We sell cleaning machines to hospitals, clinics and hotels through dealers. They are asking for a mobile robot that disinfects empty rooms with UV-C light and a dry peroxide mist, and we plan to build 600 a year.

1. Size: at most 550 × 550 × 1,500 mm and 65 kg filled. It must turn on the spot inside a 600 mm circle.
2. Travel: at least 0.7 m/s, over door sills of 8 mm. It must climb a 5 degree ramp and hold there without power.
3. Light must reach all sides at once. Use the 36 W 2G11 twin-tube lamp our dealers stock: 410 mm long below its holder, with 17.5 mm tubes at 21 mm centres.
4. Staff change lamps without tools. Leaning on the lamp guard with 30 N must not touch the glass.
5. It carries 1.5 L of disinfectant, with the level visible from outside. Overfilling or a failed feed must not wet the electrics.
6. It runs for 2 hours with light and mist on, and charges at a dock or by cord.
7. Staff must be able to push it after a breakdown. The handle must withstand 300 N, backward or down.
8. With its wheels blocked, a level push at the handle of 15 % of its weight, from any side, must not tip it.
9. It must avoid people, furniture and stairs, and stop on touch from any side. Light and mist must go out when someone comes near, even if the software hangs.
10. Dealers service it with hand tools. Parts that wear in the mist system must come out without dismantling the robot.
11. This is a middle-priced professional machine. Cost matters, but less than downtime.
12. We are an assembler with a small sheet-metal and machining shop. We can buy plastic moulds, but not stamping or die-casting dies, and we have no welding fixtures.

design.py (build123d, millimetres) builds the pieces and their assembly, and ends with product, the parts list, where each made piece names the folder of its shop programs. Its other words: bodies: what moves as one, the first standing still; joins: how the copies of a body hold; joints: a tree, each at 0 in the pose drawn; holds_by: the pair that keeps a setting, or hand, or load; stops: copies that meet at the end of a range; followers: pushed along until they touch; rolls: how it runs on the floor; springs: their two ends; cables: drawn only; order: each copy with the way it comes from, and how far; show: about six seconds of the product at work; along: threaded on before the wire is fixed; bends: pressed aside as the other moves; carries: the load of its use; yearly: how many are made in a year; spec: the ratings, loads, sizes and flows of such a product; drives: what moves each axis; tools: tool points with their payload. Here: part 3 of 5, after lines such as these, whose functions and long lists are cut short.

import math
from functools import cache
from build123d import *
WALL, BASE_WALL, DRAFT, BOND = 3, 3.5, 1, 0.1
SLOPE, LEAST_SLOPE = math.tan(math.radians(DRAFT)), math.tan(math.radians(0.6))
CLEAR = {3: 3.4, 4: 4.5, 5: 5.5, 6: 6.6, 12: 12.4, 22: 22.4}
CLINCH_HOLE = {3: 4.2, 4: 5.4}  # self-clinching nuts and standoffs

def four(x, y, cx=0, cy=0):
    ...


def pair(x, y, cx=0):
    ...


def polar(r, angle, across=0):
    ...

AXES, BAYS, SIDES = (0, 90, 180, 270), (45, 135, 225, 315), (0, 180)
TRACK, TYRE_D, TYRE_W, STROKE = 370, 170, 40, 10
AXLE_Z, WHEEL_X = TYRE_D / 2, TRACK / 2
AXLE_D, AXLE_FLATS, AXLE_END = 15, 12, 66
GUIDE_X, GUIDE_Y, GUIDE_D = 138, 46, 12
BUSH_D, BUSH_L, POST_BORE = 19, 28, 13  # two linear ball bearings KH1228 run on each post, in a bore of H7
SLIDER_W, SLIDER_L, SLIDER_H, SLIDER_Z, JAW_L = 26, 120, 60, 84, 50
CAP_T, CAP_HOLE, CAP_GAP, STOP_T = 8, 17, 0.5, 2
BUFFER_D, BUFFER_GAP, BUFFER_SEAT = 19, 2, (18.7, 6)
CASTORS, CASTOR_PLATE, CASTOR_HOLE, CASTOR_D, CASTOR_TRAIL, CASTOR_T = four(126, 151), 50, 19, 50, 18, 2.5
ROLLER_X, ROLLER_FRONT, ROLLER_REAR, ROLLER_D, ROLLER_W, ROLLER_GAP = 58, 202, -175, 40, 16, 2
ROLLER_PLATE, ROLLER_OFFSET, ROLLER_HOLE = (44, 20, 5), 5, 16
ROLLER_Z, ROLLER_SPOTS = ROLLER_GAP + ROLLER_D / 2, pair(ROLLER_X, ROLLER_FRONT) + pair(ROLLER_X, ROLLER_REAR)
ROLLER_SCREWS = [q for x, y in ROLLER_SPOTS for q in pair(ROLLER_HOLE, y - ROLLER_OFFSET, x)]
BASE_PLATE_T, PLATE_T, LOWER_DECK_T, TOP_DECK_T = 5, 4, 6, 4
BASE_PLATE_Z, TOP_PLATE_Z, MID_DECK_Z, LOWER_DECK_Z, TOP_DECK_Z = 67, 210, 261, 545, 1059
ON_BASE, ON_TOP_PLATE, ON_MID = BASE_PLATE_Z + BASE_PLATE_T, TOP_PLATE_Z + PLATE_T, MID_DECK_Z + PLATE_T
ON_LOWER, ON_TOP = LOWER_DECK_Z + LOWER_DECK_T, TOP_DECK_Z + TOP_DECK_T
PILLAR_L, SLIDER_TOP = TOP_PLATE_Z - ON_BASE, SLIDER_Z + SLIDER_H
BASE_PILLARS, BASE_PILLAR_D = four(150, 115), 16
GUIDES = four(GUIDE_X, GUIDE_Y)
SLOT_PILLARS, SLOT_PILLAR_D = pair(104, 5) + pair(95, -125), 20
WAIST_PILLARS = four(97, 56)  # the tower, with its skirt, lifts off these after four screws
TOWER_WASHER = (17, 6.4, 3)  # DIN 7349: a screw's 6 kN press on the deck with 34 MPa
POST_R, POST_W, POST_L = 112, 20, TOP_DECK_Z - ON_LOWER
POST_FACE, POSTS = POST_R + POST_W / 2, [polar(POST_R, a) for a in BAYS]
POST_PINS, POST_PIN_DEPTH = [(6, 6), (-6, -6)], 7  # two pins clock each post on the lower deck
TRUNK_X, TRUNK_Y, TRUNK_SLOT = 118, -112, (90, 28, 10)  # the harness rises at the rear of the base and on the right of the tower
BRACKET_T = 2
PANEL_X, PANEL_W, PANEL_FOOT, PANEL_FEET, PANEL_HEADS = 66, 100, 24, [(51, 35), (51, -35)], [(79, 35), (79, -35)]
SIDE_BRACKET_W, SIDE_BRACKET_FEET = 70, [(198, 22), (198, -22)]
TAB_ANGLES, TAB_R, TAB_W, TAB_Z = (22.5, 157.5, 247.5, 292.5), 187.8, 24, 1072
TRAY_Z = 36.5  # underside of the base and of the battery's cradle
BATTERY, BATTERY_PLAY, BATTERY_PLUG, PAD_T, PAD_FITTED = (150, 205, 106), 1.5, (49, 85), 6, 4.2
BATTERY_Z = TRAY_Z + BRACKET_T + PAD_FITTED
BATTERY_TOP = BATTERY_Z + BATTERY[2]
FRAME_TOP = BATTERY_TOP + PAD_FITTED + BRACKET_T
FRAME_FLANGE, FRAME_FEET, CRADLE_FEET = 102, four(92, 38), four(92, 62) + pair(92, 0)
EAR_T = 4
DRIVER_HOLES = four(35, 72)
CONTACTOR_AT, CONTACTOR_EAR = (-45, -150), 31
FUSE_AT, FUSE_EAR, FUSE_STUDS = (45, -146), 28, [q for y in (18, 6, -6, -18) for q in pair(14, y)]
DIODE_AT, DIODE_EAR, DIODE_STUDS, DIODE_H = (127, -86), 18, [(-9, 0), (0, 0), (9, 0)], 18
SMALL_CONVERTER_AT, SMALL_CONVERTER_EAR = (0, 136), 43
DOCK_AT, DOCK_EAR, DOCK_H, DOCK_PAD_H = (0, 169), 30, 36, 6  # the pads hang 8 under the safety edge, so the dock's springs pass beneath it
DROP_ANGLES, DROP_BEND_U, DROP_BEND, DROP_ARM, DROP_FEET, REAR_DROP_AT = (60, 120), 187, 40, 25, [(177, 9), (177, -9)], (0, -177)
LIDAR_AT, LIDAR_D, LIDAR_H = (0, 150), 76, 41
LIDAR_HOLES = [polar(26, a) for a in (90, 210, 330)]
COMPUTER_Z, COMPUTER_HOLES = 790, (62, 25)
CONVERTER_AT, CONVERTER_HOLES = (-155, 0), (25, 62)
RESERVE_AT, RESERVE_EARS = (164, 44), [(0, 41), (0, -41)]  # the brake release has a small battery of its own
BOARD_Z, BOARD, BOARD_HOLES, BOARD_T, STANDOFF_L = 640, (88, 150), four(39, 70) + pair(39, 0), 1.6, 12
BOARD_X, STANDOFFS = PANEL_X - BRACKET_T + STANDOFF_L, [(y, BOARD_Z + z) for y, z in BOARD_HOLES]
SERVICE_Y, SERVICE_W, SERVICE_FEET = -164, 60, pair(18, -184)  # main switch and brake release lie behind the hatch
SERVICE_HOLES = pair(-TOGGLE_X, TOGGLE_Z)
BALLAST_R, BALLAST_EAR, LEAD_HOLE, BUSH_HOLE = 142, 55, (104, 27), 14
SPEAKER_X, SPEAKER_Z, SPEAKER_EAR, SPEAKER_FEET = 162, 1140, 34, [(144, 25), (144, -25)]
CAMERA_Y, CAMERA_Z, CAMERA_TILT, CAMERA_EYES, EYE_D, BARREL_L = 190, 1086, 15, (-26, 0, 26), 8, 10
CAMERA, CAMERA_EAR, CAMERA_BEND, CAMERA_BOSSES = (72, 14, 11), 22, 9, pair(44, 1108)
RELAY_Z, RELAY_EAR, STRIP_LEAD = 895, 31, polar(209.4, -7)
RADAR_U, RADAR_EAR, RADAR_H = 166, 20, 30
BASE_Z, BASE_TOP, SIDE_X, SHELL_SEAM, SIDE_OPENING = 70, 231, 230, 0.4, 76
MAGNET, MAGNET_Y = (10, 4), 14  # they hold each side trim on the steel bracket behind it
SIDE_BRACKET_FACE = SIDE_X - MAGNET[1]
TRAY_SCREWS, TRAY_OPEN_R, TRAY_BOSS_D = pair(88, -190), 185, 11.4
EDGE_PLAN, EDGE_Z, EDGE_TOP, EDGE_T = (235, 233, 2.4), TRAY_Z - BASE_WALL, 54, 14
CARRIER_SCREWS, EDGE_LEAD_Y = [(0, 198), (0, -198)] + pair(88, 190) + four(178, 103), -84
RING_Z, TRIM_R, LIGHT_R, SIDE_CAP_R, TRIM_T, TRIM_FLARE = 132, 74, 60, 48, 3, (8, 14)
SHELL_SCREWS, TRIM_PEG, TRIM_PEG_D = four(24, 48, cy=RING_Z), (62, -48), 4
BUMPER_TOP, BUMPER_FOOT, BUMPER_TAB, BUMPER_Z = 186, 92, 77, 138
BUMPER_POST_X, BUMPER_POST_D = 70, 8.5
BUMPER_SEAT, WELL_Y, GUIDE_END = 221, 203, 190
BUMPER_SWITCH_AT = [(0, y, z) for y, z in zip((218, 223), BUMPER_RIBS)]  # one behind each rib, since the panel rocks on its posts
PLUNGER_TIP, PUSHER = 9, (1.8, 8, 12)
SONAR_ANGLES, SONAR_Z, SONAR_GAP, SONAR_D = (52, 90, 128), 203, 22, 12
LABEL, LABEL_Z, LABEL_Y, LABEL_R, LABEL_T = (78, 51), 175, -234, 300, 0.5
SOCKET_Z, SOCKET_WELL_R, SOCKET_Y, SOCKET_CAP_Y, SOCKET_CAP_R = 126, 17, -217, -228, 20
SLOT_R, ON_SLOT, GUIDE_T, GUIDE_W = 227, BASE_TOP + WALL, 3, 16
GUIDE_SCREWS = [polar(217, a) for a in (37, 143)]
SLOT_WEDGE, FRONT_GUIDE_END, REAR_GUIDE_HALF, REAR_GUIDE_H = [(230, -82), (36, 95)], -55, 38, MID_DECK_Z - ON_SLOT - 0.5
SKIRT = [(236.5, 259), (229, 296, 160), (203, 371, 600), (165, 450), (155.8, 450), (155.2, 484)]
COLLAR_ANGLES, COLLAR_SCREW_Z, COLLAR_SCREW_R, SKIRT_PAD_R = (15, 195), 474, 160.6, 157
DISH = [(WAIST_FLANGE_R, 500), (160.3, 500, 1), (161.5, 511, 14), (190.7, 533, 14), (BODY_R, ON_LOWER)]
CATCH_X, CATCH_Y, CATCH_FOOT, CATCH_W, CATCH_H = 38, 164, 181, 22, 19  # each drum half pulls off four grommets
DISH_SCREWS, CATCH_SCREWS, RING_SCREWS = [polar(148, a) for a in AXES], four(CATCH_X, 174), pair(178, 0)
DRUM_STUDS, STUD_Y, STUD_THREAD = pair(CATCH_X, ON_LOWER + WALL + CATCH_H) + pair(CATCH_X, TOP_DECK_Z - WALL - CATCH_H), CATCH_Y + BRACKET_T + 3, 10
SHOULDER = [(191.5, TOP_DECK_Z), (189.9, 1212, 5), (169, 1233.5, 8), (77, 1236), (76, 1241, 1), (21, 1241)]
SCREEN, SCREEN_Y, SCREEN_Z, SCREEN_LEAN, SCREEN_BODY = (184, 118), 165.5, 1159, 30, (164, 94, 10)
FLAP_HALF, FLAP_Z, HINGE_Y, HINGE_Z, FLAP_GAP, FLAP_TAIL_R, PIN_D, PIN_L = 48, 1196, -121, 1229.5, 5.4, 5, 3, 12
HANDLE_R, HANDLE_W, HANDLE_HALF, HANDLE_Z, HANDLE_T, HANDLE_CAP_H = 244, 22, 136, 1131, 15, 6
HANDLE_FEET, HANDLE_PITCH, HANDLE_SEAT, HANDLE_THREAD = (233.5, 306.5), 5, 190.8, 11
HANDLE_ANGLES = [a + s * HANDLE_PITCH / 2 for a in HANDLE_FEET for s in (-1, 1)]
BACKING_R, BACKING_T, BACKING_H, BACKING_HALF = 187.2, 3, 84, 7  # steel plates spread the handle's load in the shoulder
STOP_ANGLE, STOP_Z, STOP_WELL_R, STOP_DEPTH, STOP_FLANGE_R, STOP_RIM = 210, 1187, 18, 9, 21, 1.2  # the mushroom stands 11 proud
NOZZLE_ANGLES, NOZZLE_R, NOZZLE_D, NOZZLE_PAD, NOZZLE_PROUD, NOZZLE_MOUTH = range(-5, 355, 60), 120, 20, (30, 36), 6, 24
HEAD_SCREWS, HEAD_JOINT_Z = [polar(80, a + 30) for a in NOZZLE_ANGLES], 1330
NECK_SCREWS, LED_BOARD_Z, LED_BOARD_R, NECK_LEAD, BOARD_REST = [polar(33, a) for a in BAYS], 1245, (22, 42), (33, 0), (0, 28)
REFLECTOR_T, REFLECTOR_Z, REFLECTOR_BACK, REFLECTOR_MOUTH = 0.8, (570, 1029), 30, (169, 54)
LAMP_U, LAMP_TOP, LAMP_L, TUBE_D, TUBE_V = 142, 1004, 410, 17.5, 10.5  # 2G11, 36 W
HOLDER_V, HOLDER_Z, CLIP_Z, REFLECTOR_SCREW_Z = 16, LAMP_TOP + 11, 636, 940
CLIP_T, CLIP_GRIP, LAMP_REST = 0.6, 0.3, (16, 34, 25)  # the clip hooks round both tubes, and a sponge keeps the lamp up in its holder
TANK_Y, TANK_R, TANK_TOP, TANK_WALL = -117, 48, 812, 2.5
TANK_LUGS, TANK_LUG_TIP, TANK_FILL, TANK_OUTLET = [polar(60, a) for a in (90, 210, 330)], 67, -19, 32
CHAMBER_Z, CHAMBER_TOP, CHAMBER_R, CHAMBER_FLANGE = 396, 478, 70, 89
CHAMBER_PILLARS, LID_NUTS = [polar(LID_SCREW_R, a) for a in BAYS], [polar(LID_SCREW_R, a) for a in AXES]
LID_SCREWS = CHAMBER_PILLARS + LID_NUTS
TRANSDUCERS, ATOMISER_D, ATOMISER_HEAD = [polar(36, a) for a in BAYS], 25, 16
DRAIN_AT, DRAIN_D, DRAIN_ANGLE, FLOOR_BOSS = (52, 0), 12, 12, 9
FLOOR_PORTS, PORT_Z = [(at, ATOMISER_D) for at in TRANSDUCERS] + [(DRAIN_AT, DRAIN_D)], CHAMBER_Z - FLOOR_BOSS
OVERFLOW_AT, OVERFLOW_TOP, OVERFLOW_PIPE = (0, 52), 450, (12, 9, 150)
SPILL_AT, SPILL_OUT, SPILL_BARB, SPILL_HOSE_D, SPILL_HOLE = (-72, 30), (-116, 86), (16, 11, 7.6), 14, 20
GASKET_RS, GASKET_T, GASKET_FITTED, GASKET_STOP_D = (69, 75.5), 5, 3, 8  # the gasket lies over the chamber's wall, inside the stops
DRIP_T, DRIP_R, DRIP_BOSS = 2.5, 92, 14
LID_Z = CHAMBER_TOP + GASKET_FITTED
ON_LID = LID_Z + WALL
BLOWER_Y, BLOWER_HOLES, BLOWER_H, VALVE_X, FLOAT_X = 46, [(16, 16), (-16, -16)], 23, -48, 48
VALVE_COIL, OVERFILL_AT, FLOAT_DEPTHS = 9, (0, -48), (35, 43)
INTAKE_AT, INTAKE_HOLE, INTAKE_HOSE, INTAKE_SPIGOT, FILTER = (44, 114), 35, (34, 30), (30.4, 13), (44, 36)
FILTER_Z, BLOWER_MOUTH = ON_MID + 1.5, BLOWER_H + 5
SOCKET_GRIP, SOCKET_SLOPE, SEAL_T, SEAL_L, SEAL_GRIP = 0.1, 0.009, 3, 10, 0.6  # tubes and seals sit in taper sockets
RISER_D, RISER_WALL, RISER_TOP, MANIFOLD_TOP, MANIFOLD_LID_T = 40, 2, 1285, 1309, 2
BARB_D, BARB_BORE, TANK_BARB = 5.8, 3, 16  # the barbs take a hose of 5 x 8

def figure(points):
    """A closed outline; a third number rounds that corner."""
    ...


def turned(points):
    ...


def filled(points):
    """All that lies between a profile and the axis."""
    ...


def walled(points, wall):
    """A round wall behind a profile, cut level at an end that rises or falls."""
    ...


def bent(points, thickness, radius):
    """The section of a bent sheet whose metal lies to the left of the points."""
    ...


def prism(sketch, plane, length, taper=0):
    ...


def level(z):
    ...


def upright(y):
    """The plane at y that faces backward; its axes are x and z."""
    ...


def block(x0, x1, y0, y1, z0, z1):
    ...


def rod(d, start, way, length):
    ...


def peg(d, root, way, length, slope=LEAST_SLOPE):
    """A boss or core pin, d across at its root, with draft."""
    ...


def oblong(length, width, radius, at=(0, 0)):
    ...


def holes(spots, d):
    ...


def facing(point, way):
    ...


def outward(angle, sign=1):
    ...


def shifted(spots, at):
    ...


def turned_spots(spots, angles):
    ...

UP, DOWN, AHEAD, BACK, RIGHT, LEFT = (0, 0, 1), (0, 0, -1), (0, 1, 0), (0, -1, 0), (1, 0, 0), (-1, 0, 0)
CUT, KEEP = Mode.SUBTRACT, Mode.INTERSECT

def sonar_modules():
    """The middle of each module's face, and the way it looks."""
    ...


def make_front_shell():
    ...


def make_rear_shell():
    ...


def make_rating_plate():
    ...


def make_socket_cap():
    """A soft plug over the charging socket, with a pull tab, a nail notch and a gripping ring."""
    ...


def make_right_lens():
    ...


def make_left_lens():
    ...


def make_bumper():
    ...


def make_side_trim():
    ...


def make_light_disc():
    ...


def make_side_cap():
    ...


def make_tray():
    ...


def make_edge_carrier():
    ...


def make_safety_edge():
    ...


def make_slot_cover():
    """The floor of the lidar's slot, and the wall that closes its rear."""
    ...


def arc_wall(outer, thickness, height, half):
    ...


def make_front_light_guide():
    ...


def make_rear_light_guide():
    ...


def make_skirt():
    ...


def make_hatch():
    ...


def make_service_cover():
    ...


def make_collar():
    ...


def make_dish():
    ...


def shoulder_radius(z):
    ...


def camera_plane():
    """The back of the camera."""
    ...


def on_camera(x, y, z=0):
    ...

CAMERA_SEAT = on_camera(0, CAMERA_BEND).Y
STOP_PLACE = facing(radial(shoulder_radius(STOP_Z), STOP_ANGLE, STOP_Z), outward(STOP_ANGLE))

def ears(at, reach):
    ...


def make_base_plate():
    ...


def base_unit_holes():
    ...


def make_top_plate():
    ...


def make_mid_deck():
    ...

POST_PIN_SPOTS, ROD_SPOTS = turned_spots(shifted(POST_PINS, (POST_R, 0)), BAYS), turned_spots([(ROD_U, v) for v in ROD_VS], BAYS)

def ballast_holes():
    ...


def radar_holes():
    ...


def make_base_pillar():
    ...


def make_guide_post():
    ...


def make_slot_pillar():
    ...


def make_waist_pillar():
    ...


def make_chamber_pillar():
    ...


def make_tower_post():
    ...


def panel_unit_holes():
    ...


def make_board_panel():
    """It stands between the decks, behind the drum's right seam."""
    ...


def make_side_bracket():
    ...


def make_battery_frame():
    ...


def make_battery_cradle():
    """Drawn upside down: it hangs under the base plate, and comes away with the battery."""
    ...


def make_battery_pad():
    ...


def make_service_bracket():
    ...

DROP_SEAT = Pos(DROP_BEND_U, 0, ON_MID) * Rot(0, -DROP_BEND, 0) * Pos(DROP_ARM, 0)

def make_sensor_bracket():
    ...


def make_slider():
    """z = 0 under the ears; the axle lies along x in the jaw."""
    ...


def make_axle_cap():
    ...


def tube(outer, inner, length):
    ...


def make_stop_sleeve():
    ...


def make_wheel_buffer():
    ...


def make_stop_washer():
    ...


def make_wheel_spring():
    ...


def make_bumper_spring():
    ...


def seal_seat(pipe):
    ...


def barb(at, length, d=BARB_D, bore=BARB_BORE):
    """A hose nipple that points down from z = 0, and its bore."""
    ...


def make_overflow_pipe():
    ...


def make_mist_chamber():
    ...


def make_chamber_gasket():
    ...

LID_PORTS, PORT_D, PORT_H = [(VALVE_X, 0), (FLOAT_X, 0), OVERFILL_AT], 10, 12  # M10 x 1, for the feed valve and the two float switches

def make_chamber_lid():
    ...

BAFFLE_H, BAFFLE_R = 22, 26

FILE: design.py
def make_baffle():
    """It hangs under the riser and stops large drops."""
    with BuildPart() as p:
        add(turned([(0, 0), (BAFFLE_R, 0), (BAFFLE_R - 0.1, 2.4), (0, 2.4)]))
        for a in (30, 150, 270):
            add(Rot(0, 0, a) * prism(oblong(2.8, 9, 0.6, (23, 0)), level(2.4), BAFFLE_H - 2.4, DRAFT))
    return p.part


DRIP_TRAY = [(0, 0), (DRIP_R, 0, 4), (DRIP_R + 1, DRIP_BOSS)]


def make_drip_tray():
    nipple, bore = barb(SPILL_AT, *SPILL_BARB)
    with BuildPart() as p:
        add([walled(DRIP_TRAY, DRIP_T), nipple])
        add(bore, mode=CUT)
        add([peg(10, (*at, 1), UP, DRIP_BOSS - 1) for at in CHAMBER_PILLARS])  # the screws pass above the liquid
        add([peg(CLEAR[4] + 0.3, (*at, DRIP_BOSS), DOWN, DRIP_BOSS, 0.009) for at in CHAMBER_PILLARS], mode=CUT)
    return p.part


def star(depth):
    with BuildSketch() as s:
        Circle(42 - depth)
        for a in NOZZLE_ANGLES:
            with Locations(polar(NOZZLE_R / 2 + 10, a)):
                SlotCenterToCenter(NOZZLE_R - 20, 29 - 2 * depth, rotation=a)
    return s.sketch


def manifold_form(depth):
    """Its floor falls to the riser, so that drops run back."""
    with BuildPart() as p:
        loft([level(RISER_TOP - 1) * star(depth + 0.45), level(MANIFOLD_TOP + 1) * star(depth)], ruled=True)
        add(Rot(0, 0, 30) * filled([(26, RISER_TOP + depth), (140, RISER_TOP + 11 + depth), (140, MANIFOLD_TOP + depth)]), mode=KEEP)
    return p.part

def make_manifold():
    r = seal_seat(RISER_D) / 2
    with BuildPart() as p:
        add(manifold_form(0))
        add(manifold_form(2.4), mode=CUT)
        add(turned([(r - 3, RISER_TOP + 1), (r - 3, RISER_TOP), (r, RISER_TOP), (r + 11 * SOCKET_SLOPE, RISER_TOP - 11), (r + 0.8, RISER_TOP - 12), (r + 2.2, RISER_TOP - 12), (r + 2.4, RISER_TOP + 1)]))
        add(rod(RISER_D - 2 * RISER_WALL, (0, 0, RISER_TOP), UP, 4), mode=CUT)
    return p.part


def make_manifold_lid():
    with BuildPart() as p:
        with BuildSketch():
            add(star(0))
            add(holes([polar(NOZZLE_R, a) for a in NOZZLE_ANGLES], NOZZLE_D - 0.5), mode=CUT)
        extrude(amount=MANIFOLD_LID_T)
    return p.part


# ---------------------------------------------------------------- boards
def make_controller_board():
    with BuildPart() as p:
        with BuildSketch():
            RectangleRounded(*BOARD, 3)
            add(holes(BOARD_HOLES, 3.2), mode=CUT)
        extrude(amount=BOARD_T)
    return p.part


def make_neck_board():
    with BuildPart() as p:
        with BuildSketch():
            Circle(LED_BOARD_R[1])
            Circle(LED_BOARD_R[0], mode=CUT)
            add(holes(NECK_SCREWS, CLEAR[4]), mode=CUT)
        extrude(amount=BOARD_T)
    return p.part


# ---------------------------------------------------------------- bought parts
CAP_HEAD, BUTTON_HEAD, PAN_HEAD = {3: 5.5, 4: 7, 5: 8.5, 6: 10}, {3: (5.7, 1.65), 4: (7.6, 2.2), 5: (9.5, 2.75), 6: (10.5, 3.3)}, {2.9: (5.5, 2.4), 3.5: (6.6, 2.9), 4.2: (8, 3.5)}


@cache
def screw(name):
    kind, size = name.split()
    d, length = (float(v) for v in size.lstrip("M").split("x"))
    r, tip = d / 2, [(0, -length), (0.4 * d, -length), (d / 2, 0.12 * d - length)]
    if kind == "ISO4762":
        top, head = d, [(r, 0), (CAP_HEAD[d] / 2, 0), (CAP_HEAD[d] / 2, 0.9 * d), (CAP_HEAD[d] / 2 - 0.1 * d, d)]
    elif kind == "ISO7380":
        across, top = BUTTON_HEAD[d]
        head = [(r, 0), (across / 2, 0), (across / 2, 0.15 * top), (0.45 * across, 0.4 * top), (0.4 * d, top)]
    elif kind == "ISO10642":
        top, head = 0, [(r, -0.62 * d), (1.12 * d, 0)]
    else:
        across, top = PAN_HEAD[d]
        tip, head = [(0, -length), (0.1 * d, -length), (r, 0.8 * d - length)], [(r, 0), (across / 2, 0), (across / 2, 0.58 * top), (0.33 * across, top)]
    with BuildPart() as p:
        add(turned(tip + head + [(0, top)]))
        with BuildSketch(level(top)):
            RegularPolygon((0.38 if kind == "ISO4762" else 0.3) * d, 6, major_radius=False)
        extrude(amount=-0.4 * d, mode=CUT)
    return p.part


def nut(d, flats, height):
    with BuildPart() as p:
        with BuildSketch():
            RegularPolygon(flats / 2, 6, major_radius=False)
            Circle(d / 2, mode=CUT)
        extrude(amount=height)
    return p.part


def joined(*solids, less=()):
    with BuildPart() as p:
        add(list(solids))
        if less:
            add(list(less), mode=CUT)
    return p.part


def flanged(size, spots, more=(), fins=0):
    """A boxed unit on a flange, with cooling fins and the sockets of its plugs."""
    x, y, h = size[0] / 2, size[1] / 2, size[2]
    reach = [max(half, max(abs(q[k]) for q in spots) + 5) for k, half in enumerate((x, y))]
    grooves = [block(-x + (k + 0.6) * 2 * x / (fins + 0.6), -x + (k + 1) * 2 * x / (fins + 0.6), -y, y, h - 5, h) for k in range(fins)]
    case = joined(prism(oblong(2 * x, 2 * y, 3), level(0), h), prism(oblong(2 * reach[0], 2 * reach[1], 3), level(0), EAR_T), less=[rod(CLEAR[4], (*q, 0), UP, EAR_T) for q in spots] + grooves)
    return joined(case, *more)


# The hub motor: z runs outward along the axle from the tyre's middle
BEARING_ZS = (-19, 8)  # 6002: 15 x 32 x 9


def hub_axle():
    flats = [block(-8, 8, s, s + 3, GUIDE_X - WHEEL_X - SLIDER_W / 2 - 0.1, GUIDE_X - WHEEL_X + SLIDER_W / 2 + 0.1) for s in (AXLE_FLATS / 2, -AXLE_FLATS / 2 - 3)]
    return joined(turned([(4, -AXLE_END), (7, -AXLE_END), (7.5, 0.5 - AXLE_END), (7.5, -10), (9.5, -10), (9.5, 8), (7.5, 8), (7.5, 17), (0, 17), (0, -4), (4, -4)]), less=flats + [rod(6, (0, 0, -7), RIGHT, 12)])


def hub_stator():
    with BuildPart() as p:
        add(turned([(9.5, -4), (30, -4), (30, -10), (52, -10), (52, 10), (30, 10), (30, 3), (9.5, 3)]))
        with BuildSketch(level(-10)):
            with PolarLocations(45, 27):
                Rectangle(16, 2.5)
        extrude(amount=20, mode=CUT)
    return p.part


def hub_encoder():
    return turned([(12, 3), (28, 3), (28, 5.5), (12, 5.5)])


def hub_magnets():
    with BuildPart() as p:
        add(turned([(52.6, -10), (59, -10), (59, 10), (52.6, 10)]))
        with BuildSketch(level(-10)):
            with PolarLocations(53.6, 30):
                Rectangle(4, 1.5)
        extrude(amount=20, mode=CUT)
    return p.part


def hub_code_ring():
    return turned([(17, 6.5), (21, 6.5), (21, 8), (17, 8)])


def hub_shell():
    return turned([(59, -16), (66, -16), (66, 20), (24, 20), (22, 21), (0, 21), (0, 18), (14, 18), (14, 17), (16, 17), (16, 8), (21, 8), (21, 16), (59, 16)])


def hub_cover():
    return turned([(16, -10), (16, -19), (14, -19), (14, -27), (44, -27), (47, -20), (66, -20), (66, -16), (43, -16), (42, -24), (21, -24), (21, -10)])


def hub_brake():
    """Its springs press on the disc; its coil lifts them off."""
    return turned([(22, -19), (40, -19), (40, -10), (22, -10)])


def hub_brake_disc():
    return turned([(22, -24), (41, -24), (41, -19.3), (22, -19.3)])


def hub_seal():
    return turned([(7.55, -24), (14, -24), (14, -19.5), (12.5, -19.5), (12.5, -22.5), (7.55, -21.5)])


def hub_tyre():
    r, w = TYRE_D / 2, TYRE_W / 2
    with BuildPart() as p:
        add(turned([(66, -w), (r, -w, 8), (r, w, 8), (66, w)]))
        add([turned([(r - 2, z - 1), (r + 1, z - 1), (r + 1, z + 1), (r - 2, z + 1)]) for z in (-6, 6)], mode=CUT)
    return p.part


# The castor: z = 0 on the floor under the swivel; its wheel stands on the +y side.
def castor_plate():
    z = BASE_PLATE_Z - CASTOR_T
    return joined(prism(oblong(CASTOR_PLATE, CASTOR_PLATE, 5), level(z), CASTOR_T), turned([(0, z), (17, z), (17, 57), (5, 57), (5, 53), (8, 53), (8, 51.5), (0, 51.5)]), less=[rod(CLEAR[5], (*q, z), UP, CASTOR_T) for q in four(CASTOR_HOLE, CASTOR_HOLE)])


def castor_fork():
    r = CASTOR_D / 2
    leg = figure([(-11, 54), (11, 54), (CASTOR_TRAIL + 10, r - 6, 6), (CASTOR_TRAIL - 5, r - 8, 6)])
    return joined(turned([(5.1, 53.1), (17.5, 53.1), (17.5, 56.9), (5.1, 56.9)]), *[prism(leg, Plane.YZ.offset(x), 2.5) for x in (10.5, -13)], rod(6, (-14, CASTOR_TRAIL, r), RIGHT, 28))


def castor_wheel():
    r = CASTOR_D / 2
    return turned([(3.05, -10.2), (8, -10.2), (8, -7), (17, -7), (17, -10), (r, -10, 4), (r, 10, 4), (17, 10), (17, 7), (8, 7), (8, 10.2), (3.05, 10.2)])


# The anti-tip roller: z = 0 on the floor under its axle, which lies ahead of its plate's middle.
def roller_fork():
    length, width, t = ROLLER_PLATE
    z, side = BASE_PLATE_Z - t, ROLLER_W / 2 + 0.5
    leg = figure([(-14, z), (3, z), (6, ROLLER_Z - 6, 5), (-6, ROLLER_Z - 6, 5)])
    return joined(prism(oblong(length, width, 5, (0, -ROLLER_OFFSET)), level(z), t), *[prism(leg, Plane.YZ.offset(x), 2.5) for x in (side, -side - 2.5)],
                  rod(6, (-side - 3, 0, ROLLER_Z), RIGHT, 2 * side + 6), less=[rod(5, (*q, z), UP, t) for q in pair(ROLLER_HOLE, -ROLLER_OFFSET)])


def roller_wheel():
    r, w = ROLLER_D / 2, ROLLER_W / 2
    return turned([(3.05, -w - 0.2), (7, -w - 0.2), (7, -w), (r, -w, 3), (r, w, 3), (7, w), (7, w + 0.2), (3.05, w + 0.2)])


def battery():
    with BuildPart() as p:
        extrude(oblong(*BATTERY[:2], 6), BATTERY[2])
        fillet(p.edges().group_by(Axis.Z)[-1], 3)
        (x, z), y = BATTERY_PLUG, -BATTERY[1] / 2
        add(block(x - 15, x + 15, y - 8, y, z - 8, z + 8))
    return p.part


def motor_driver():
    return flanged((90, 132, 30), DRIVER_HOLES, [block(x, x + 8, -40, 40, 8, 22) for x in (45, -53)], 8)


def contactor():
    return flanged((44, 44, 46), pair(CONTACTOR_EAR, 0), [rod(8, (x, 0, 46), UP, 8) for x in (11, -11)])


def fuse_block():
    return flanged((44, 52, 24), pair(FUSE_EAR, 0), [rod(7, (*at, 24), UP, 6) for at in FUSE_STUDS])


def charge_diodes():
    return flanged((26, 25, DIODE_H - 6), pair(DIODE_EAR, 0), [rod(6, (*at, DIODE_H), DOWN, 6) for at in DIODE_STUDS])


def small_converter():
    return flanged((72, 48, 26), pair(SMALL_CONVERTER_EAR, 0), fins=7)


def converter():
    return flanged((70, 112, 36), four(*CONVERTER_HOLES), fins=7)


def reserve_battery():
    return flanged((46, 70, 32), RESERVE_EARS)


def computer():
    return flanged((112, 76, 42), four(*COMPUTER_HOLES), [block(-44, 44, -36, -24, 37, 46)], 11)


def dock_contacts():
    pad = figure([(-13, DOCK_H), (13, DOCK_H), (3, DOCK_H + DOCK_PAD_H), (-3, DOCK_H + DOCK_PAD_H)])
    return flanged((48, 26, DOCK_H), pair(DOCK_EAR, 0), [prism(pad, Plane.YZ.offset(x), 16) for x in (4, -20)])


def ballast():
    return flanged((38, 98, 28), [(0, BALLAST_EAR), (0, -BALLAST_EAR)], [block(-24, -19, -30, 36, 6, 20)])


def load_relays():
    return flanged((50, 40, 30), pair(RELAY_EAR, 0), [block(x, x + 11, -2, 2, 30, 38) for x in (-18, -2)])


def radar():
    """It looks along x."""
    ears = prism(oblong(8, 2 * RADAR_EAR + 10, 3), level(0), EAR_T)
    return joined(prism(oblong(20, 30, 2, (6, 0)), level(0), RADAR_H), ears, less=[rod(CLEAR[4], (0, y, 0), UP, EAR_T) for y in (RADAR_EAR, -RADAR_EAR)])


def lidar():
    r = LIDAR_D / 2
    return joined(turned([(0, 0), (r, 0), (r, 23), (r - 3, 25), (r - 4, LIDAR_H, 3), (0, LIDAR_H)]), less=[rod(3, (*q, 0), UP, 6) for q in LIDAR_HOLES])


def drop_sensor():
    return turned([(0, -12), (7, -12), (7, 0), (6, 0), (6, 24), (0, 24)])


SONAR_L = 20


def sonar():
    probe = turned([(0, -12), (SONAR_D / 2, -12), (SONAR_D / 2, 0), (4.5, 0), (4.5, -0.6), (0, -0.6)])
    return joined(prism(oblong(SONAR_GAP + 18, 13, 2), level(-SONAR_L), SONAR_L - 12), *[Pos(*at) * probe for at in pair(SONAR_GAP / 2, 0)])


def bumper_switch():
    return turned([(0, -18), (6, -18), (6, 4), (2.1, 4), (2.1, -9), (0, -9)])


def bumper_plunger():
    return turned([(0, -3), (2, -3), (2, PLUNGER_TIP), (0, PLUNGER_TIP)])


def panel_part(thread, length, head, height, behind=()):
    """A fitting that passes a panel at z = 0: its head above, its thread below."""
    return joined(turned([(0, -length), (thread / 2, -length), (thread / 2, 0), (head / 2, 0), (head / 2, height), (0, height)]), *behind)


def charge_socket():
    return joined(panel_part(22, 18, 27, 2), less=[rod(15, (0, 0, 2), DOWN, 10)])


def stop_button():
    return joined(panel_part(22, 14, 28, 5, [rod(20, (0, 0, -14), DOWN, 26)]), turned([(0, 5), (8, 5), (8, 13), (14.5, 13), (14.5, 19, 3), (0, 20)]))


def toggle():
    return joined(turned([(0, -28), (13, -28), (13, 0), (6, 0), (6, 10), (2, 10), (2.6, 26), (0, 26)]))


def drain_coupling():
    """z = 0 under its boss; the socket swivels, and looks along x."""
    body = turned([(0, -22), (7, -22), (7, 0), (DRAIN_D / 2, 0), (DRAIN_D / 2, FLOOR_BOSS), (0, FLOOR_BOSS)])
    return joined(body, Pos(0, 0, -5) * nut(DRAIN_D, 17, 5), rod(12, (0, 0, -14), RIGHT, 22), less=[rod(5, (0, 0, -17), UP, 30), rod(4, (0, 0, -14), RIGHT, 22), rod(8, (10, 0, -14), RIGHT, 12)])


def transducer():
    """z = 0 under its boss, where the head's ring seals; the disc lies level with the chamber's floor."""
    r, disc = ATOMISER_D / 2, FLOOR_BOSS + WALL
    body = turned([(0, -ATOMISER_HEAD), (5, -ATOMISER_HEAD), (5, -10), (r, -10), (r, disc + 1), (10, disc + 1), (10, disc), (0, disc)])
    return joined(body, Pos(0, 0, -10) * nut(ATOMISER_D, 32, 10))


def feed_valve():
    seat = PORT_H - WALL
    body = [rod(PORT_D, (0, 0, seat), DOWN, PORT_H), rod(16, (0, 0, seat), UP, 14 - seat), block(-18.5, 18.5, -11, 11, 14, 30), *[rod(17, (x, 0, 30), UP, 26) for x in (VALVE_COIL, -VALVE_COIL)], rod(BARB_D, (0, -11, 22), BACK, 10)]
    return joined(*body, less=[rod(BARB_BORE, (0, 0, -WALL), UP, 26), rod(BARB_BORE, (0, 0, 22), BACK, 22)])


def pipe_seal(d):
    r = d / 2 - 0.5
    return turned([(r, 0), (r, 2 - SEAL_L), (r + 1.4, -SEAL_L), (d / 2 + SEAL_T, -SEAL_L), (d / 2 + SEAL_T, 0)])


def duckbill():
    """It keeps the blower's air in the chamber, and lets liquid out."""
    r = OVERFLOW_PIPE[0] / 2
    return turned([(0, -14), (1.5, -14), (r + 1.5, -2), (r + 1.5, 8), (r + 0.4, 8), (r - 0.3, 7), (r - 0.3, 0), (r - 1.5, 0), (0, -11)])


def cable_bush(hole=BUSH_HOLE, depth=4.5):
    r, bore = hole / 2 + 0.2, hole / 2 - 2.5
    return turned([(bore, -depth), (r - 0.6, -depth), (r, 0.7 - depth), (r, 0), (r + 1.5, 0), (r + 1.5, 1.5), (bore, 1.5)])


def slot_grommet():
    length, width, r = TRUNK_SLOT
    grown = lambda g: oblong(length + 2 * g, width + 2 * g, r + g)
    return joined(prism(grown(0.3), level(-LOWER_DECK_T), LOWER_DECK_T), prism(grown(1.5), level(0), 1.5), less=[prism(grown(-2), level(-LOWER_DECK_T), 8)])


def ball_stud():
    return turned([(0, -STUD_THREAD), (0.5, -STUD_THREAD), (2.1, 3 - STUD_THREAD), (2.1, 0), (6, 0), (6, 1.5), (4.6, 1.5), (4.6, 7.6), (5.3, 9, 1.5), (3.6, 12), (0, 12)])


def grooved_pin():
    return turned([(0, 0), (PIN_D / 2 + 0.02, 0), (PIN_D / 2 + 0.02, PIN_L / 3), (PIN_D / 2, PIN_L / 2), (PIN_D / 2, PIN_L - 0.4), (PIN_D / 2 - 0.3, PIN_L), (0, PIN_L)])


def clinch_nut(d):
    body, high = {3: (6.3, 1.5), 4: (7.9, 2)}[d]
    return turned([(d / 2, -0.9), (CLINCH_HOLE[d] / 2, -0.9), (CLINCH_HOLE[d] / 2, 0), (body / 2, 0), (body / 2, high), (d / 2, high)])


def float_switch(depth):
    """It acts when the liquid stands that deep over the atomisers' discs."""
    z, neck = CHAMBER_Z + WALL + depth - LID_Z, PORT_H + 2
    return turned([(0, z - 13), (6, z - 13), (6, z - 11), (3.5, z - 11), (3.5, z - 8), (9, z - 8, 2), (9, z + 8, 2), (3.5, z + 8), (3.5, -2), (7.5, -2), (7.5, 0), (PORT_D / 2, 0), (PORT_D / 2, neck), (0, neck)])


def blower():
    blades = [Rot(0, 0, a) * block(8, 18.5, -0.5, 0.5, 2, BLOWER_H - 4) for a in range(0, 360, 60)]
    frame = joined(prism(oblong(40, 40, 3), level(0), BLOWER_H), less=[rod(36, (0, 0, 0), UP, BLOWER_H)] + [rod(3.2, (*q, 0), UP, BLOWER_H) for q in BLOWER_HOLES])
    r, top = INTAKE_SPIGOT[0] / 2, BLOWER_MOUTH + INTAKE_SPIGOT[1]
    inlet = turned([(17, BLOWER_H), (19.5, BLOWER_H), (r + 1, BLOWER_MOUTH), (r, BLOWER_MOUTH), (r, top - 1), (r - 0.6, top), (r - 2, top), (r - 2, BLOWER_MOUTH)])
    return joined(frame, rod(18, (0, 0, 1), UP, BLOWER_H - 3), *blades, inlet)


def intake_filter():
    """z = 0 on its grommet; the air comes in from below."""
    r, body, high = INTAKE_SPIGOT[0] / 2, FILTER[0] / 2, FILTER[1]
    return walled([(r, -8), (r, 0), (body, 0), (body, high), (r, high), (r, high + INTAKE_SPIGOT[1])], 2)


INTAKE_ENDS = [Vector(0, BLOWER_Y, ON_LID + BLOWER_MOUTH), Vector(*INTAKE_AT, FILTER_Z + FILTER[1])]


def intake_hose():
    """Up from the blower, over in a half turn, and down to the filter."""
    a, b = [Vector(q.X, q.Y, INTAKE_ENDS[0].Z + INTAKE_SPIGOT[1]) for q in INTAKE_ENDS]
    section = holes([(0, 0)], INTAKE_HOSE[0]) - holes([(0, 0)], INTAKE_HOSE[1])
    with BuildPart() as p:
        revolve(Pos(a) * section, Axis((a + b) / 2, Vector(UP).cross(b - a)), 180)
        add([Pos(end) * tube(*INTAKE_HOSE, a.Z - end.Z) for end in INTAKE_ENDS])
    return p.part


def hose_clip():
    r = INTAKE_HOSE[0] / 2
    return joined(tube(2 * r + 1.2, 2 * r - 0.2, 7), block(-r - 4, -r - 0.1, -3, 3, 0, 7), less=[block(-r - 3.3, -r - 0.6, -2.3, 2.3, 0, 7)])


LAMP_PINS = [(0, y) for y in (-16.5, -5.5, 5.5, 16.5)]  # 2G11


def lamp():
    foot = TUBE_D / 2 - LAMP_L
    glass = [Pos(0, y) * turned([(0, -LAMP_L), (TUBE_D / 2, -LAMP_L, 5), (TUBE_D / 2, -30), (0, -30)]) for y in (TUBE_V, -TUBE_V)]
    return joined(prism(oblong(23.6, 43.6, 10), level(-30), 30), *glass, rod(9, (0, -TUBE_V, foot + 8), AHEAD, 2 * TUBE_V), *[rod(2.3, (*q, 0), UP, 6.5) for q in LAMP_PINS])


def lamp_holder():
    back = POST_FACE + REFLECTOR_T - LAMP_U
    pins = [rod(2.3, (*q, 0), UP, 8) for q in LAMP_PINS]
    return joined(prism(oblong(14 - back, 48, 3, ((14 + back) / 2, 0)), level(0), 22), less=pins + [rod(3, (back, y, HOLDER_Z - LAMP_TOP), RIGHT, 8) for y in (HOLDER_V, -HOLDER_V)])


def lamp_clip():
    x, v = LAMP_U - POST_FACE - REFLECTOR_T, TUBE_V + TUBE_D / 2 + CLIP_T - CLIP_GRIP
    jaw = [(x + 10, v - 0.5), (x + 7, v - 2.6), (x + 2.6, v), (0, v)]
    return joined(prism(bent(jaw + [(a, -b) for a, b in jaw[::-1]], CLIP_T, 1.5), level(-6), 12), less=[rod(CLEAR[4], (0, 0, 0), RIGHT, 1)])


def speaker():
    with BuildPart() as p:
        with BuildSketch():
            Circle(29)
            SlotOverall(2 * SPEAKER_EAR + 10, 12)
            add(holes(pair(SPEAKER_EAR, 0), CLEAR[3]), mode=CUT)
        extrude(amount=3)
        add(turned([(0, -24), (16, -24), (16, -12), (24, 0), (0, 0)]))
        add(turned([(0, -5), (8, -7), (24, 3), (0, 3)]), mode=CUT)
    return p.part


def depth_camera():
    w, h, deep = CAMERA
    barrels = [rod(EYE_D - 1, (x, 0, deep), UP, BARREL_L) for x in CAMERA_EYES]
    return joined(prism(oblong(w, h, 3), level(0), deep), *barrels, less=[rod(3, (x, 0, 0), UP, 6) for x in (CAMERA_EAR, -CAMERA_EAR)])


def screen():
    w, h, deep = SCREEN_BODY
    return joined(prism(oblong(*SCREEN, 6), level(0), 1.8), prism(oblong(w, h, 2), level(-deep), deep))


# ---------------------------------------------------------------- places
def spun(angles, place=Pos()):
    return [Rot(0, 0, a) * place for a in angles]


def standing(spots, z):
    return [Pos(*at, z) for at in spots]


def hanging(spots, z):
    return [Pos(*at, z) * Rot(180, 0, 0) for at in spots]


def on_side(x, z, y=0):
    """Looking out along x, with its own y upward."""
    return Plane.YZ.offset(x).location * Pos(y, z)


def on_panel(z):
    return on_side(PANEL_X, z)


def on_rear(y, x, z):
    return upright(y).location * Pos(x, z)


WHEELS = spun(SIDES, on_side(WHEEL_X, AXLE_Z))
HALF_TURN = Rot(0, 0, 180)
SOCKET_PLACE = on_rear(SOCKET_Y, 0, SOCKET_Z)
SWITCH_PLACE, RELEASE_PLACE = SERVICE_PLACES = [on_rear(SERVICE_Y, *at) for at in SERVICE_HOLES]
DROP_PLACES = spun(DROP_ANGLES, DROP_SEAT) + standing([REAR_DROP_AT], BASE_PLATE_Z)
SONAR_PLACES = [Plane(at, x_dir=outward(a + 90), z_dir=way).location for a, (at, way) in zip(SONAR_ANGLES, sonar_modules())]
CAP_Z = AXLE_Z - AXLE_FLATS / 2 - CAP_T
ON_REFLECTOR = POST_FACE + REFLECTOR_T
CATCH_SEATS = [Pos(0, 0, ON_LOWER + WALL), Pos(0, 0, TOP_DECK_Z - WALL) * Rot(0, 180, 0)]
CATCHES = [Rot(0, 0, a) * Pos(x, 0) * seat for seat in CATCH_SEATS for a in SIDES for x in (CATCH_X, -CATCH_X)]
HANDLE_MIDDLE = HANDLE_Z + HANDLE_T / 2
BACKING_LEAN = math.degrees(math.atan2(SHOULDER[0][0] - SHOULDER[1][0], SHOULDER[1][1] - SHOULDER[0][1]))
BACKINGS = [Rot(0, 0, a - 270) * Pos(0, WALL - shoulder_radius(HANDLE_MIDDLE), HANDLE_MIDDLE) * Rot(-BACKING_LEAN, 0, 0) * Pos(0, BACKING_R, -BACKING_H / 2) for a in HANDLE_FEET]
COMPUTER_PLACE = on_panel(COMPUTER_Z) * Rot(0, 0, 90)
BUMPER_SWITCHES = [facing(at, AHEAD) for at in BUMPER_SWITCH_AT]

# Machine screws are stainless and carry a threadlocking patch.
SCREWS = {  # the standard part, and where its copies sit
    "Castor screw": ("ISO7380 M5x8", hanging([q for at in CASTORS for q in four(CASTOR_HOLE, CASTOR_HOLE, *at)], BASE_PLATE_Z - CASTOR_T)),
    "Roller screw": ("ISO4762 M5x10", standing(ROLLER_SCREWS, ON_BASE)),
    "Pillar foot screw": ("ISO7380 M6x16", hanging(BASE_PILLARS + GUIDES, BASE_PLATE_Z)),
    "Top plate screw": ("ISO4762 M6x16", standing(BASE_PILLARS + GUIDES, ON_TOP_PLATE)),
    "Axle cap screw": ("ISO4762 M6x20", hanging(four(GUIDE_X, CAP_HOLE), CAP_Z)),
    "Battery frame screw": ("ISO7380 M4x6", standing(FRAME_FEET, ON_BASE + BRACKET_T)),
    "Cradle screw": ("ISO7380 M4x6", hanging(CRADLE_FEET, BASE_PLATE_Z - BRACKET_T)),
    "Driver screw": ("ISO7380 M4x8", standing(DRIVER_HOLES, FRAME_TOP + EAR_T)),
    "Base unit screw": ("ISO4762 M4x8", standing(base_unit_holes(), ON_BASE + EAR_T)),
    "Dock screw": ("ISO7380 M4x8", hanging(ears(DOCK_AT, DOCK_EAR), BASE_PLATE_Z - EAR_T)),
    "Tray screw": ("ISO7380 M4x35", hanging(TRAY_SCREWS, TRAY_Z)),
    "Carrier screw": ("ISO7380 M4x40", hanging(CARRIER_SCREWS, EDGE_Z)),
    "Side bracket screw": ("ISO7380 M4x6", standing(turned_spots(SIDE_BRACKET_FEET, SIDES), ON_TOP_PLATE + BRACKET_T)),
    "Shell screw": ("ISO10642 M4x8", [q for y, z in SHELL_SCREWS for q in spun(SIDES, on_side(SIDE_X - abs(y) * LEAST_SLOPE - 0.06, z, y))]),
    "Bumper screw": ("TAPPING 4.2x13", [on_rear(GUIDE_END - 1, *at) for at in pair(BUMPER_POST_X, BUMPER_Z)]),
    "Slot pillar screw": ("ISO4762 M6x16", hanging(SLOT_PILLARS, TOP_PLATE_Z)),
    "Lidar screw": ("ISO4762 M3x8", hanging(shifted(LIDAR_HOLES, LIDAR_AT), TOP_PLATE_Z)),
    "Mid deck screw": ("ISO4762 M6x16", standing(SLOT_PILLARS, ON_MID)),
    "Waist foot screw": ("ISO7380 M6x16", hanging(WAIST_PILLARS, MID_DECK_Z)),
    "Tower screw": ("ISO4762 M6x20", standing(WAIST_PILLARS, ON_LOWER + TOWER_WASHER[2])),
    "Post foot screw": ("ISO7380 M6x16", hanging(POSTS, LOWER_DECK_Z)),
    "Chamber foot screw": ("ISO7380 M4x25", hanging(CHAMBER_PILLARS, MID_DECK_Z)),
    "Converter screw": ("ISO4762 M4x8", standing(four(*CONVERTER_HOLES, *CONVERTER_AT) + shifted(RESERVE_EARS, RESERVE_AT), ON_MID + EAR_T)),
    "Panel foot screw": ("ISO7380 M4x8", standing(PANEL_FEET, ON_LOWER + BRACKET_T)),
    "Panel top screw": ("ISO7380 M4x8", standing(PANEL_HEADS, ON_TOP)),
    "Panel unit screw": ("ISO4762 M4x8", [on_side(PANEL_X + EAR_T, z, y) for y, z in panel_unit_holes()]),
    "Board screw": ("ISO7380 M3x6", [on_side(BOARD_X + BOARD_T, z, y) for y, z in STANDOFFS]),
    "Service screw": ("ISO7380 M4x6", standing(SERVICE_FEET, ON_MID + BRACKET_T)),
    "Sensor bracket screw": ("ISO7380 M4x6", standing(turned_spots(DROP_FEET, DROP_ANGLES), ON_MID + BRACKET_T)),
    "Light guide screw": ("TAPPING 2.9x9.5", standing(GUIDE_SCREWS, ON_SLOT + GUIDE_T)),
    "Lid screw": ("ISO4762 M4x16", standing(LID_SCREWS, ON_LID)),
    "Blower screw": ("TAPPING 2.9x32", standing(shifted(BLOWER_HOLES, (0, BLOWER_Y)), ON_LID + BLOWER_H)),
    "Collar screw": ("ISO10642 M4x12", spun(COLLAR_ANGLES, on_side(COLLAR_SCREW_R - 0.04, COLLAR_SCREW_Z))),
    "Dish screw": ("TAPPING 3.5x13", standing(DISH_SCREWS, DISH[0][1] + WALL)),
    "Lower ring screw": ("TAPPING 4.2x22", standing(CATCH_SCREWS, ON_LOWER + WALL + BRACKET_T) + standing(RING_SCREWS, ON_LOWER + WALL)),
    "Tank screw": ("ISO4762 M4x12", standing(shifted(TANK_LUGS, (0, TANK_Y)), ON_LOWER + 2 * WALL)),
    "Holder screw": ("ISO7380 M3x8", [q for y in (HOLDER_V, -HOLDER_V) for q in spun(BAYS, facing((POST_FACE, y, HOLDER_Z), LEFT))]),
    "Reflector screw": ("ISO7380 M4x8", spun(BAYS, on_side(ON_REFLECTOR, REFLECTOR_SCREW_Z)) + spun(BAYS, on_side(ON_REFLECTOR + CLIP_T, CLIP_Z))),
    "Upper ring screw": ("ISO7380 M4x12", hanging(CATCH_SCREWS, TOP_DECK_Z - WALL - BRACKET_T) + hanging(RING_SCREWS, TOP_DECK_Z - WALL)),
    "Top deck screw": ("ISO4762 M6x16", standing(POSTS, ON_TOP)),
    "Top unit screw": ("ISO4762 M4x10", standing(ballast_holes() + radar_holes(), ON_TOP + EAR_T)),

    "Top bracket screw": ("ISO7380 M4x8", standing(turned_spots(SPEAKER_FEET, SIDES), ON_TOP + BRACKET_T)),
    "Speaker screw": ("ISO7380 M3x8", [q for y in (SPEAKER_EAR, -SPEAKER_EAR) for q in spun(SIDES, on_side(SPEAKER_X + 3, SPEAKER_Z, y))]),
    "Camera screw": ("ISO7380 M3x6", [facing(on_camera(*at, -BRACKET_T), -camera_plane().z_dir) for at in pair(CAMERA_EAR, 0)]),
    "Camera bracket screw": ("TAPPING 2.9x13", [on_rear(CAMERA_SEAT - BRACKET_T, *at) for at in CAMERA_BOSSES]),
    "Handle screw": ("ISO7380 M5x16", spun(HANDLE_ANGLES, facing((shoulder_radius(HANDLE_MIDDLE) - WALL - BACKING_T - 0.08, 0, HANDLE_MIDDLE), LEFT))),
    "Shoulder screw": ("ISO10642 M4x10", spun(TAB_ANGLES, on_side(shoulder_radius(TAB_Z) - 0.04, TAB_Z))),
    "Neck screw": ("TAPPING 4.2x19", hanging(NECK_SCREWS, SHOULDER[-1][1] - WALL)),
    "Head screw": ("TAPPING 3.5x13", hanging(HEAD_SCREWS, HEAD_JOINT_Z - WALL)),
}


def behind(places):
    return [place * Rot(180, 0, 0) for place in places]


CLINCH_NUTS = {  # the sheet, and the places of the M4 nuts that are pressed into it
    "Battery frame-1": hanging(DRIVER_HOLES, FRAME_TOP - BRACKET_T),
    **{f"Side bracket-{k}": behind([Rot(0, 0, a) * on_side(SIDE_BRACKET_FACE - BRACKET_T, z, y) for y, z in SHELL_SCREWS]) for k, a in enumerate(SIDES, 1)},
    "Board panel-1": behind([on_side(PANEL_X - BRACKET_T, z, y) for y, z in panel_unit_holes()]) + hanging(PANEL_HEADS, TOP_DECK_Z - BRACKET_T),
    "Top deck-1": hanging(ballast_holes() + radar_holes() + turned_spots(SPEAKER_FEET, SIDES), TOP_DECK_Z)
    + standing(CATCH_SCREWS + RING_SCREWS, ON_TOP) + behind(spun(TAB_ANGLES, on_side(TAB_R - TOP_DECK_T, TAB_Z))),
}
SPEAKER_NUTS = behind([Rot(0, 0, a) * on_side(SPEAKER_X - BRACKET_T, SPEAKER_Z, y) for a in SIDES for y in (SPEAKER_EAR, -SPEAKER_EAR)])
SLOT_GROMMETS = [Pos(0, TRUNK_Y, z) for z in (ON_TOP_PLATE, ON_MID)] + [Pos(TRUNK_X, 0, z) * Rot(0, 0, 90) for z in (ON_LOWER, ON_TOP)]


def put(places, piece):
    return [place * piece for place in places]


def screws(name):
    return put(SCREWS[name][1], screw(SCREWS[name][0]))


if __name__ == "__main__":
    assembly = Compound(children=[
        Pos(0, 0, BASE_PLATE_Z) * make_base_plate(),  # Base plate-1
        Pos(0, 0, TOP_PLATE_Z) * make_top_plate(),  # Top plate-1
        *put(standing(BASE_PILLARS, ON_BASE), make_base_pillar()),  # Base pillar
        *put(standing(GUIDES, ON_BASE), make_guide_post()),  # Guide post
        *put(standing(GUIDES, ON_BASE), make_stop_washer()),  # Stop washer
        *put(spun(SIDES, Pos(GUIDE_X, 0, SLIDER_Z)), make_slider()),  # Slider
        *put(spun(SIDES, Pos(GUIDE_X, 0, CAP_Z)), make_axle_cap()),  # Axle cap
        *put(standing(GUIDES, SLIDER_Z + BUSH_L) + standing(GUIDES, SLIDER_Z), tube(BUSH_D + 0.025, GUIDE_D + 0.04, BUSH_L)),  # Guide bush
        *put(standing(GUIDES, SLIDER_TOP), make_stop_sleeve()),  # Stop sleeve
        *put(standing(pair(GUIDE_X, 0), SLIDER_TOP - BUFFER_SEAT[1]), make_wheel_buffer()),  # Wheel buffer
        *put(standing(GUIDES, SLIDER_TOP), make_wheel_spring()),  # Wheel spring
        *put(WHEELS, hub_axle()),  # Hub axle
        *put(WHEELS, hub_stator()),  # Hub stator
        *put(WHEELS, hub_encoder()),  # Hub encoder
        *put(WHEELS, hub_brake()),  # Hub brake
        *put(WHEELS, hub_brake_disc()),  # Hub brake disc
        *put([w * Pos(0, 0, z) for w in WHEELS for z in BEARING_ZS], tube(20.4, AXLE_D, 9)),  # Hub bearing inner ring
        *put([w * Pos(0, 0, z) for w in WHEELS for z in BEARING_ZS], tube(32, 20.5, 9)),  # Hub bearing outer ring
        *put(WHEELS, hub_magnets()),  # Hub rotor
        *put(WHEELS, hub_code_ring()),  # Hub code ring
        *put(WHEELS, hub_shell()),  # Hub shell
        *put(WHEELS, hub_cover()),  # Hub cover
        *put(WHEELS, hub_seal()),  # Hub seal
        *put(WHEELS, hub_tyre()),  # Tyre
        *put(standing(CASTORS, 0), castor_plate()),  # Castor plate
        *put(standing(CASTORS, 0), castor_fork()),  # Castor fork
        *put([on_side(x, CASTOR_D / 2, y + CASTOR_TRAIL) for x, y in CASTORS], castor_wheel()),  # Castor wheel
        *put(standing(ROLLER_SPOTS, 0), roller_fork()),  # Anti-tip fork
        *put([on_side(x, ROLLER_Z, y) for x, y in ROLLER_SPOTS], roller_wheel()),  # Anti-tip roller
        *put([Pos(0, 0, z) for z in (BATTERY_Z - PAD_FITTED, BATTERY_TOP + PAD_FITTED - PAD_T)], make_battery_pad()),  # Battery pad
        Pos(0, 0, BATTERY_Z) * battery(),  # Battery-1
        Pos(0, 0, ON_BASE) * make_battery_frame(),  # Battery frame-1
        Pos(0, 0, BASE_PLATE_Z) * Rot(180, 0, 0) * make_battery_cradle(),  # Battery cradle-1
        Pos(0, 0, FRAME_TOP) * motor_driver(),  # Motor driver-1
        Pos(*CONTACTOR_AT, ON_BASE) * contactor(),  # Contactor-1
        Pos(*FUSE_AT, ON_BASE) * fuse_block(),  # Fuse block-1
        Pos(*DIODE_AT, ON_BASE) * charge_diodes(),  # Charge diodes-1
        Pos(*SMALL_CONVERTER_AT, ON_BASE) * small_converter(),  # Logic converter-1
        *put(hanging([DOCK_AT], BASE_PLATE_Z), dock_contacts()),  # Dock contacts
        *put(DROP_PLACES, drop_sensor()),  # Drop sensor
        *put(spun(DROP_ANGLES), make_sensor_bracket()),  # Sensor bracket
        *put(spun(DROP_ANGLES, DROP_SEAT * Pos(0, 0, BRACKET_T)), nut(12, 15, 3)),  # Sensor nut
        Pos(*LIDAR_AT, ON_TOP_PLATE) * lidar(),  # Lidar-1
        Pos() * make_tray(),  # Tray-1
        Pos() * make_edge_carrier(),  # Edge carrier-1
        Pos() * make_safety_edge(),  # Safety edge-1
        *put(spun(SIDES), make_side_bracket()),  # Side bracket
        Pos() * make_front_shell(),  # Front shell-1
        HALF_TURN * make_rear_shell(),  # Rear shell-1
        *put(spun(SIDES), make_right_lens()),  # Right lens
        *put(spun(SIDES), make_left_lens()),  # Left lens
        *put(SONAR_PLACES, sonar()),  # Sonar module
        Pos() * make_bumper(),  # Bumper-1
        *put([facing((x, WELL_Y, z), AHEAD) for x, z in pair(BUMPER_POST_X, BUMPER_Z)], make_bumper_spring()),  # Bumper spring
        *put([on_rear(GUIDE_END, *at) for at in pair(BUMPER_POST_X, BUMPER_Z)], tube(12, 4.3, 1)),  # Bumper washer
        *put(BUMPER_SWITCHES, bumper_switch()),  # Bumper switch
        *put(BUMPER_SWITCHES, bumper_plunger()),  # Bumper switch plunger
        *put([q * Pos(0, 0, -9) for q in BUMPER_SWITCHES], nut(12, 15, 3)),  # Switch lock nut
        Pos(0, LABEL_Y + LABEL_R, LABEL_Z) * HALF_TURN * make_rating_plate(),  # Rating plate-1
        SOCKET_PLACE * charge_socket(),  # Charging socket-1
        on_rear(SOCKET_CAP_Y, 0, SOCKET_Z) * make_socket_cap(),  # Socket cap-1
        *put(spun(SIDES, on_side(SIDE_BRACKET_FACE, RING_Z)), tube(70, 48, 3)),  # Side LED ring
        *put(spun(SIDES, on_side(SIDE_X, RING_Z)), make_side_trim()),  # Side trim
        *put(spun(SIDES, on_side(SIDE_X, RING_Z)), make_light_disc()),  # Light disc
        *put(spun(SIDES, on_side(SIDE_X + TRIM_T, RING_Z)), make_side_cap()),  # Side cap
        *put([Rot(0, 0, a) * on_side(SIDE_BRACKET_FACE, RING_Z, y) for a in SIDES for y in (MAGNET_Y, -MAGNET_Y)], rod(MAGNET[0], (0, 0, 0), UP, MAGNET[1])),  # Trim magnet
        *put(standing(SLOT_PILLARS, ON_TOP_PLATE), make_slot_pillar()),  # Slot pillar
        Pos() * make_slot_cover(),  # Slot cover-1
        Pos(0, 0, ON_SLOT) * make_front_light_guide(),  # Front light guide-1
        Pos(0, 0, ON_SLOT) * make_rear_light_guide(),  # Rear light guide-1
        Pos(0, 0, ON_SLOT) * HALF_TURN * arc_wall(SLOT_R - GUIDE_W - BOND, 3, GUIDE_T, 101),  # Front LED strip-1
        Pos(0, 0, ON_SLOT + 5) * arc_wall(SLOT_R - GUIDE_T - BOND, 2.5, 10, REAR_GUIDE_HALF - 1),  # Rear LED strip-1
        Pos(0, 0, MID_DECK_Z) * make_mid_deck(),  # Mid deck-1
        *put(standing(WAIST_PILLARS, ON_MID), make_waist_pillar()),  # Waist pillar
        *put(spun(BAYS, Pos(POST_R, 0, ON_LOWER)), make_tower_post()),  # Tower post
        *put(hanging(POST_PIN_SPOTS, ON_LOWER + POST_PIN_DEPTH), grooved_pin()),  # Post pin
        Pos() * make_board_panel(),  # Board panel-1
        COMPUTER_PLACE * computer(),  # Computer-1
        Pos(*CONVERTER_AT, ON_MID) * converter(),  # Lamp converter-1
        Pos(*RESERVE_AT, ON_MID) * reserve_battery(),  # Reserve battery-1
        on_panel(RELAY_Z) * load_relays(),  # Load relays-1
        *put([on_side(PANEL_X - BRACKET_T, z, y) for y, z in STANDOFFS], tube(CLINCH_HOLE[3], 3, STANDOFF_L)),  # Board standoff
        on_side(BOARD_X, BOARD_Z) * make_controller_board(),  # Controller board-1
        Pos() * make_service_bracket(),  # Service bracket-1
        SWITCH_PLACE * toggle(),  # Main switch-1
        RELEASE_PLACE * toggle(),  # Brake release-1
        *put([q * Pos(0, 0, BRACKET_T) for q in SERVICE_PLACES], nut(12, 15, 3)),  # Service nut
        Pos(0, 0, ON_MID) * make_drip_tray(),  # Drip tray-1
        *put(standing(CHAMBER_PILLARS, ON_MID + DRIP_BOSS), make_chamber_pillar()),  # Chamber pillar
        Pos(0, 0, CHAMBER_Z) * make_mist_chamber(),  # Mist chamber-1
        Pos(*OVERFLOW_AT, OVERFLOW_TOP - OVERFLOW_PIPE[2]) * make_overflow_pipe(),  # Overflow pipe-1
        Pos(*OVERFLOW_AT, OVERFLOW_TOP - OVERFLOW_PIPE[2]) * duckbill(),  # Overflow valve-1
        *put(standing(TRANSDUCERS, PORT_Z), transducer()),  # Atomiser
        Pos(*DRAIN_AT, PORT_Z) * Rot(0, 0, DRAIN_ANGLE) * drain_coupling(),  # Drain coupling-1
        *put([SOCKET_PLACE * Pos(0, 0, -4 - 0.8 * BASE_WALL), STOP_PLACE * Pos(0, 0, -STOP_DEPTH - 6)], nut(22, 27, 4)),  # Panel nut
        Pos(0, 0, (CHAMBER_TOP + LID_Z - GASKET_T) / 2) * make_chamber_gasket(),  # Chamber gasket-1
        Pos(0, 0, LID_Z) * make_chamber_lid(),  # Chamber lid-1
        *put(hanging(LID_NUTS, CHAMBER_TOP - WALL), nut(4, 7, 3.2)),  # Lid nut
        Pos(0, 0, LID_Z - BAFFLE_H) * make_baffle(),  # Baffle-1
        Pos(0, BLOWER_Y, ON_LID) * blower(),  # Blower-1
        Pos(*INTAKE_AT, ON_MID) * cable_bush(INTAKE_HOLE),  # Intake grommet-1
        Pos(*INTAKE_AT, FILTER_Z) * intake_filter(),  # Intake filter-1
        Pos() * intake_hose(),  # Intake hose-1
        *put([Pos(end) * Pos(0, 0, 3) for end in INTAKE_ENDS], hose_clip()),  # Hose clip
        Pos(VALVE_X, 0, ON_LID) * feed_valve(),  # Feed valve-1
        Pos(FLOAT_X, 0, LID_Z) * float_switch(FLOAT_DEPTHS[0]),  # Level switch-1
        Pos(*OVERFILL_AT, LID_Z) * float_switch(FLOAT_DEPTHS[1]),  # Overfill switch-1
        Pos() * make_skirt(),  # Skirt-1
        Pos() * make_hatch(),  # Hatch-1
        Pos() * make_service_cover(),  # Service cover-1
        Pos() * make_collar(),  # Collar-1
        *put(spun(COLLAR_ANGLES, facing((SKIRT[-1][0] - BASE_WALL + 0.05, 0, COLLAR_SCREW_Z), LEFT)), nut(4, 7, 3.2)),  # Collar nut
        Pos() * make_dish(),  # Waist dish-1
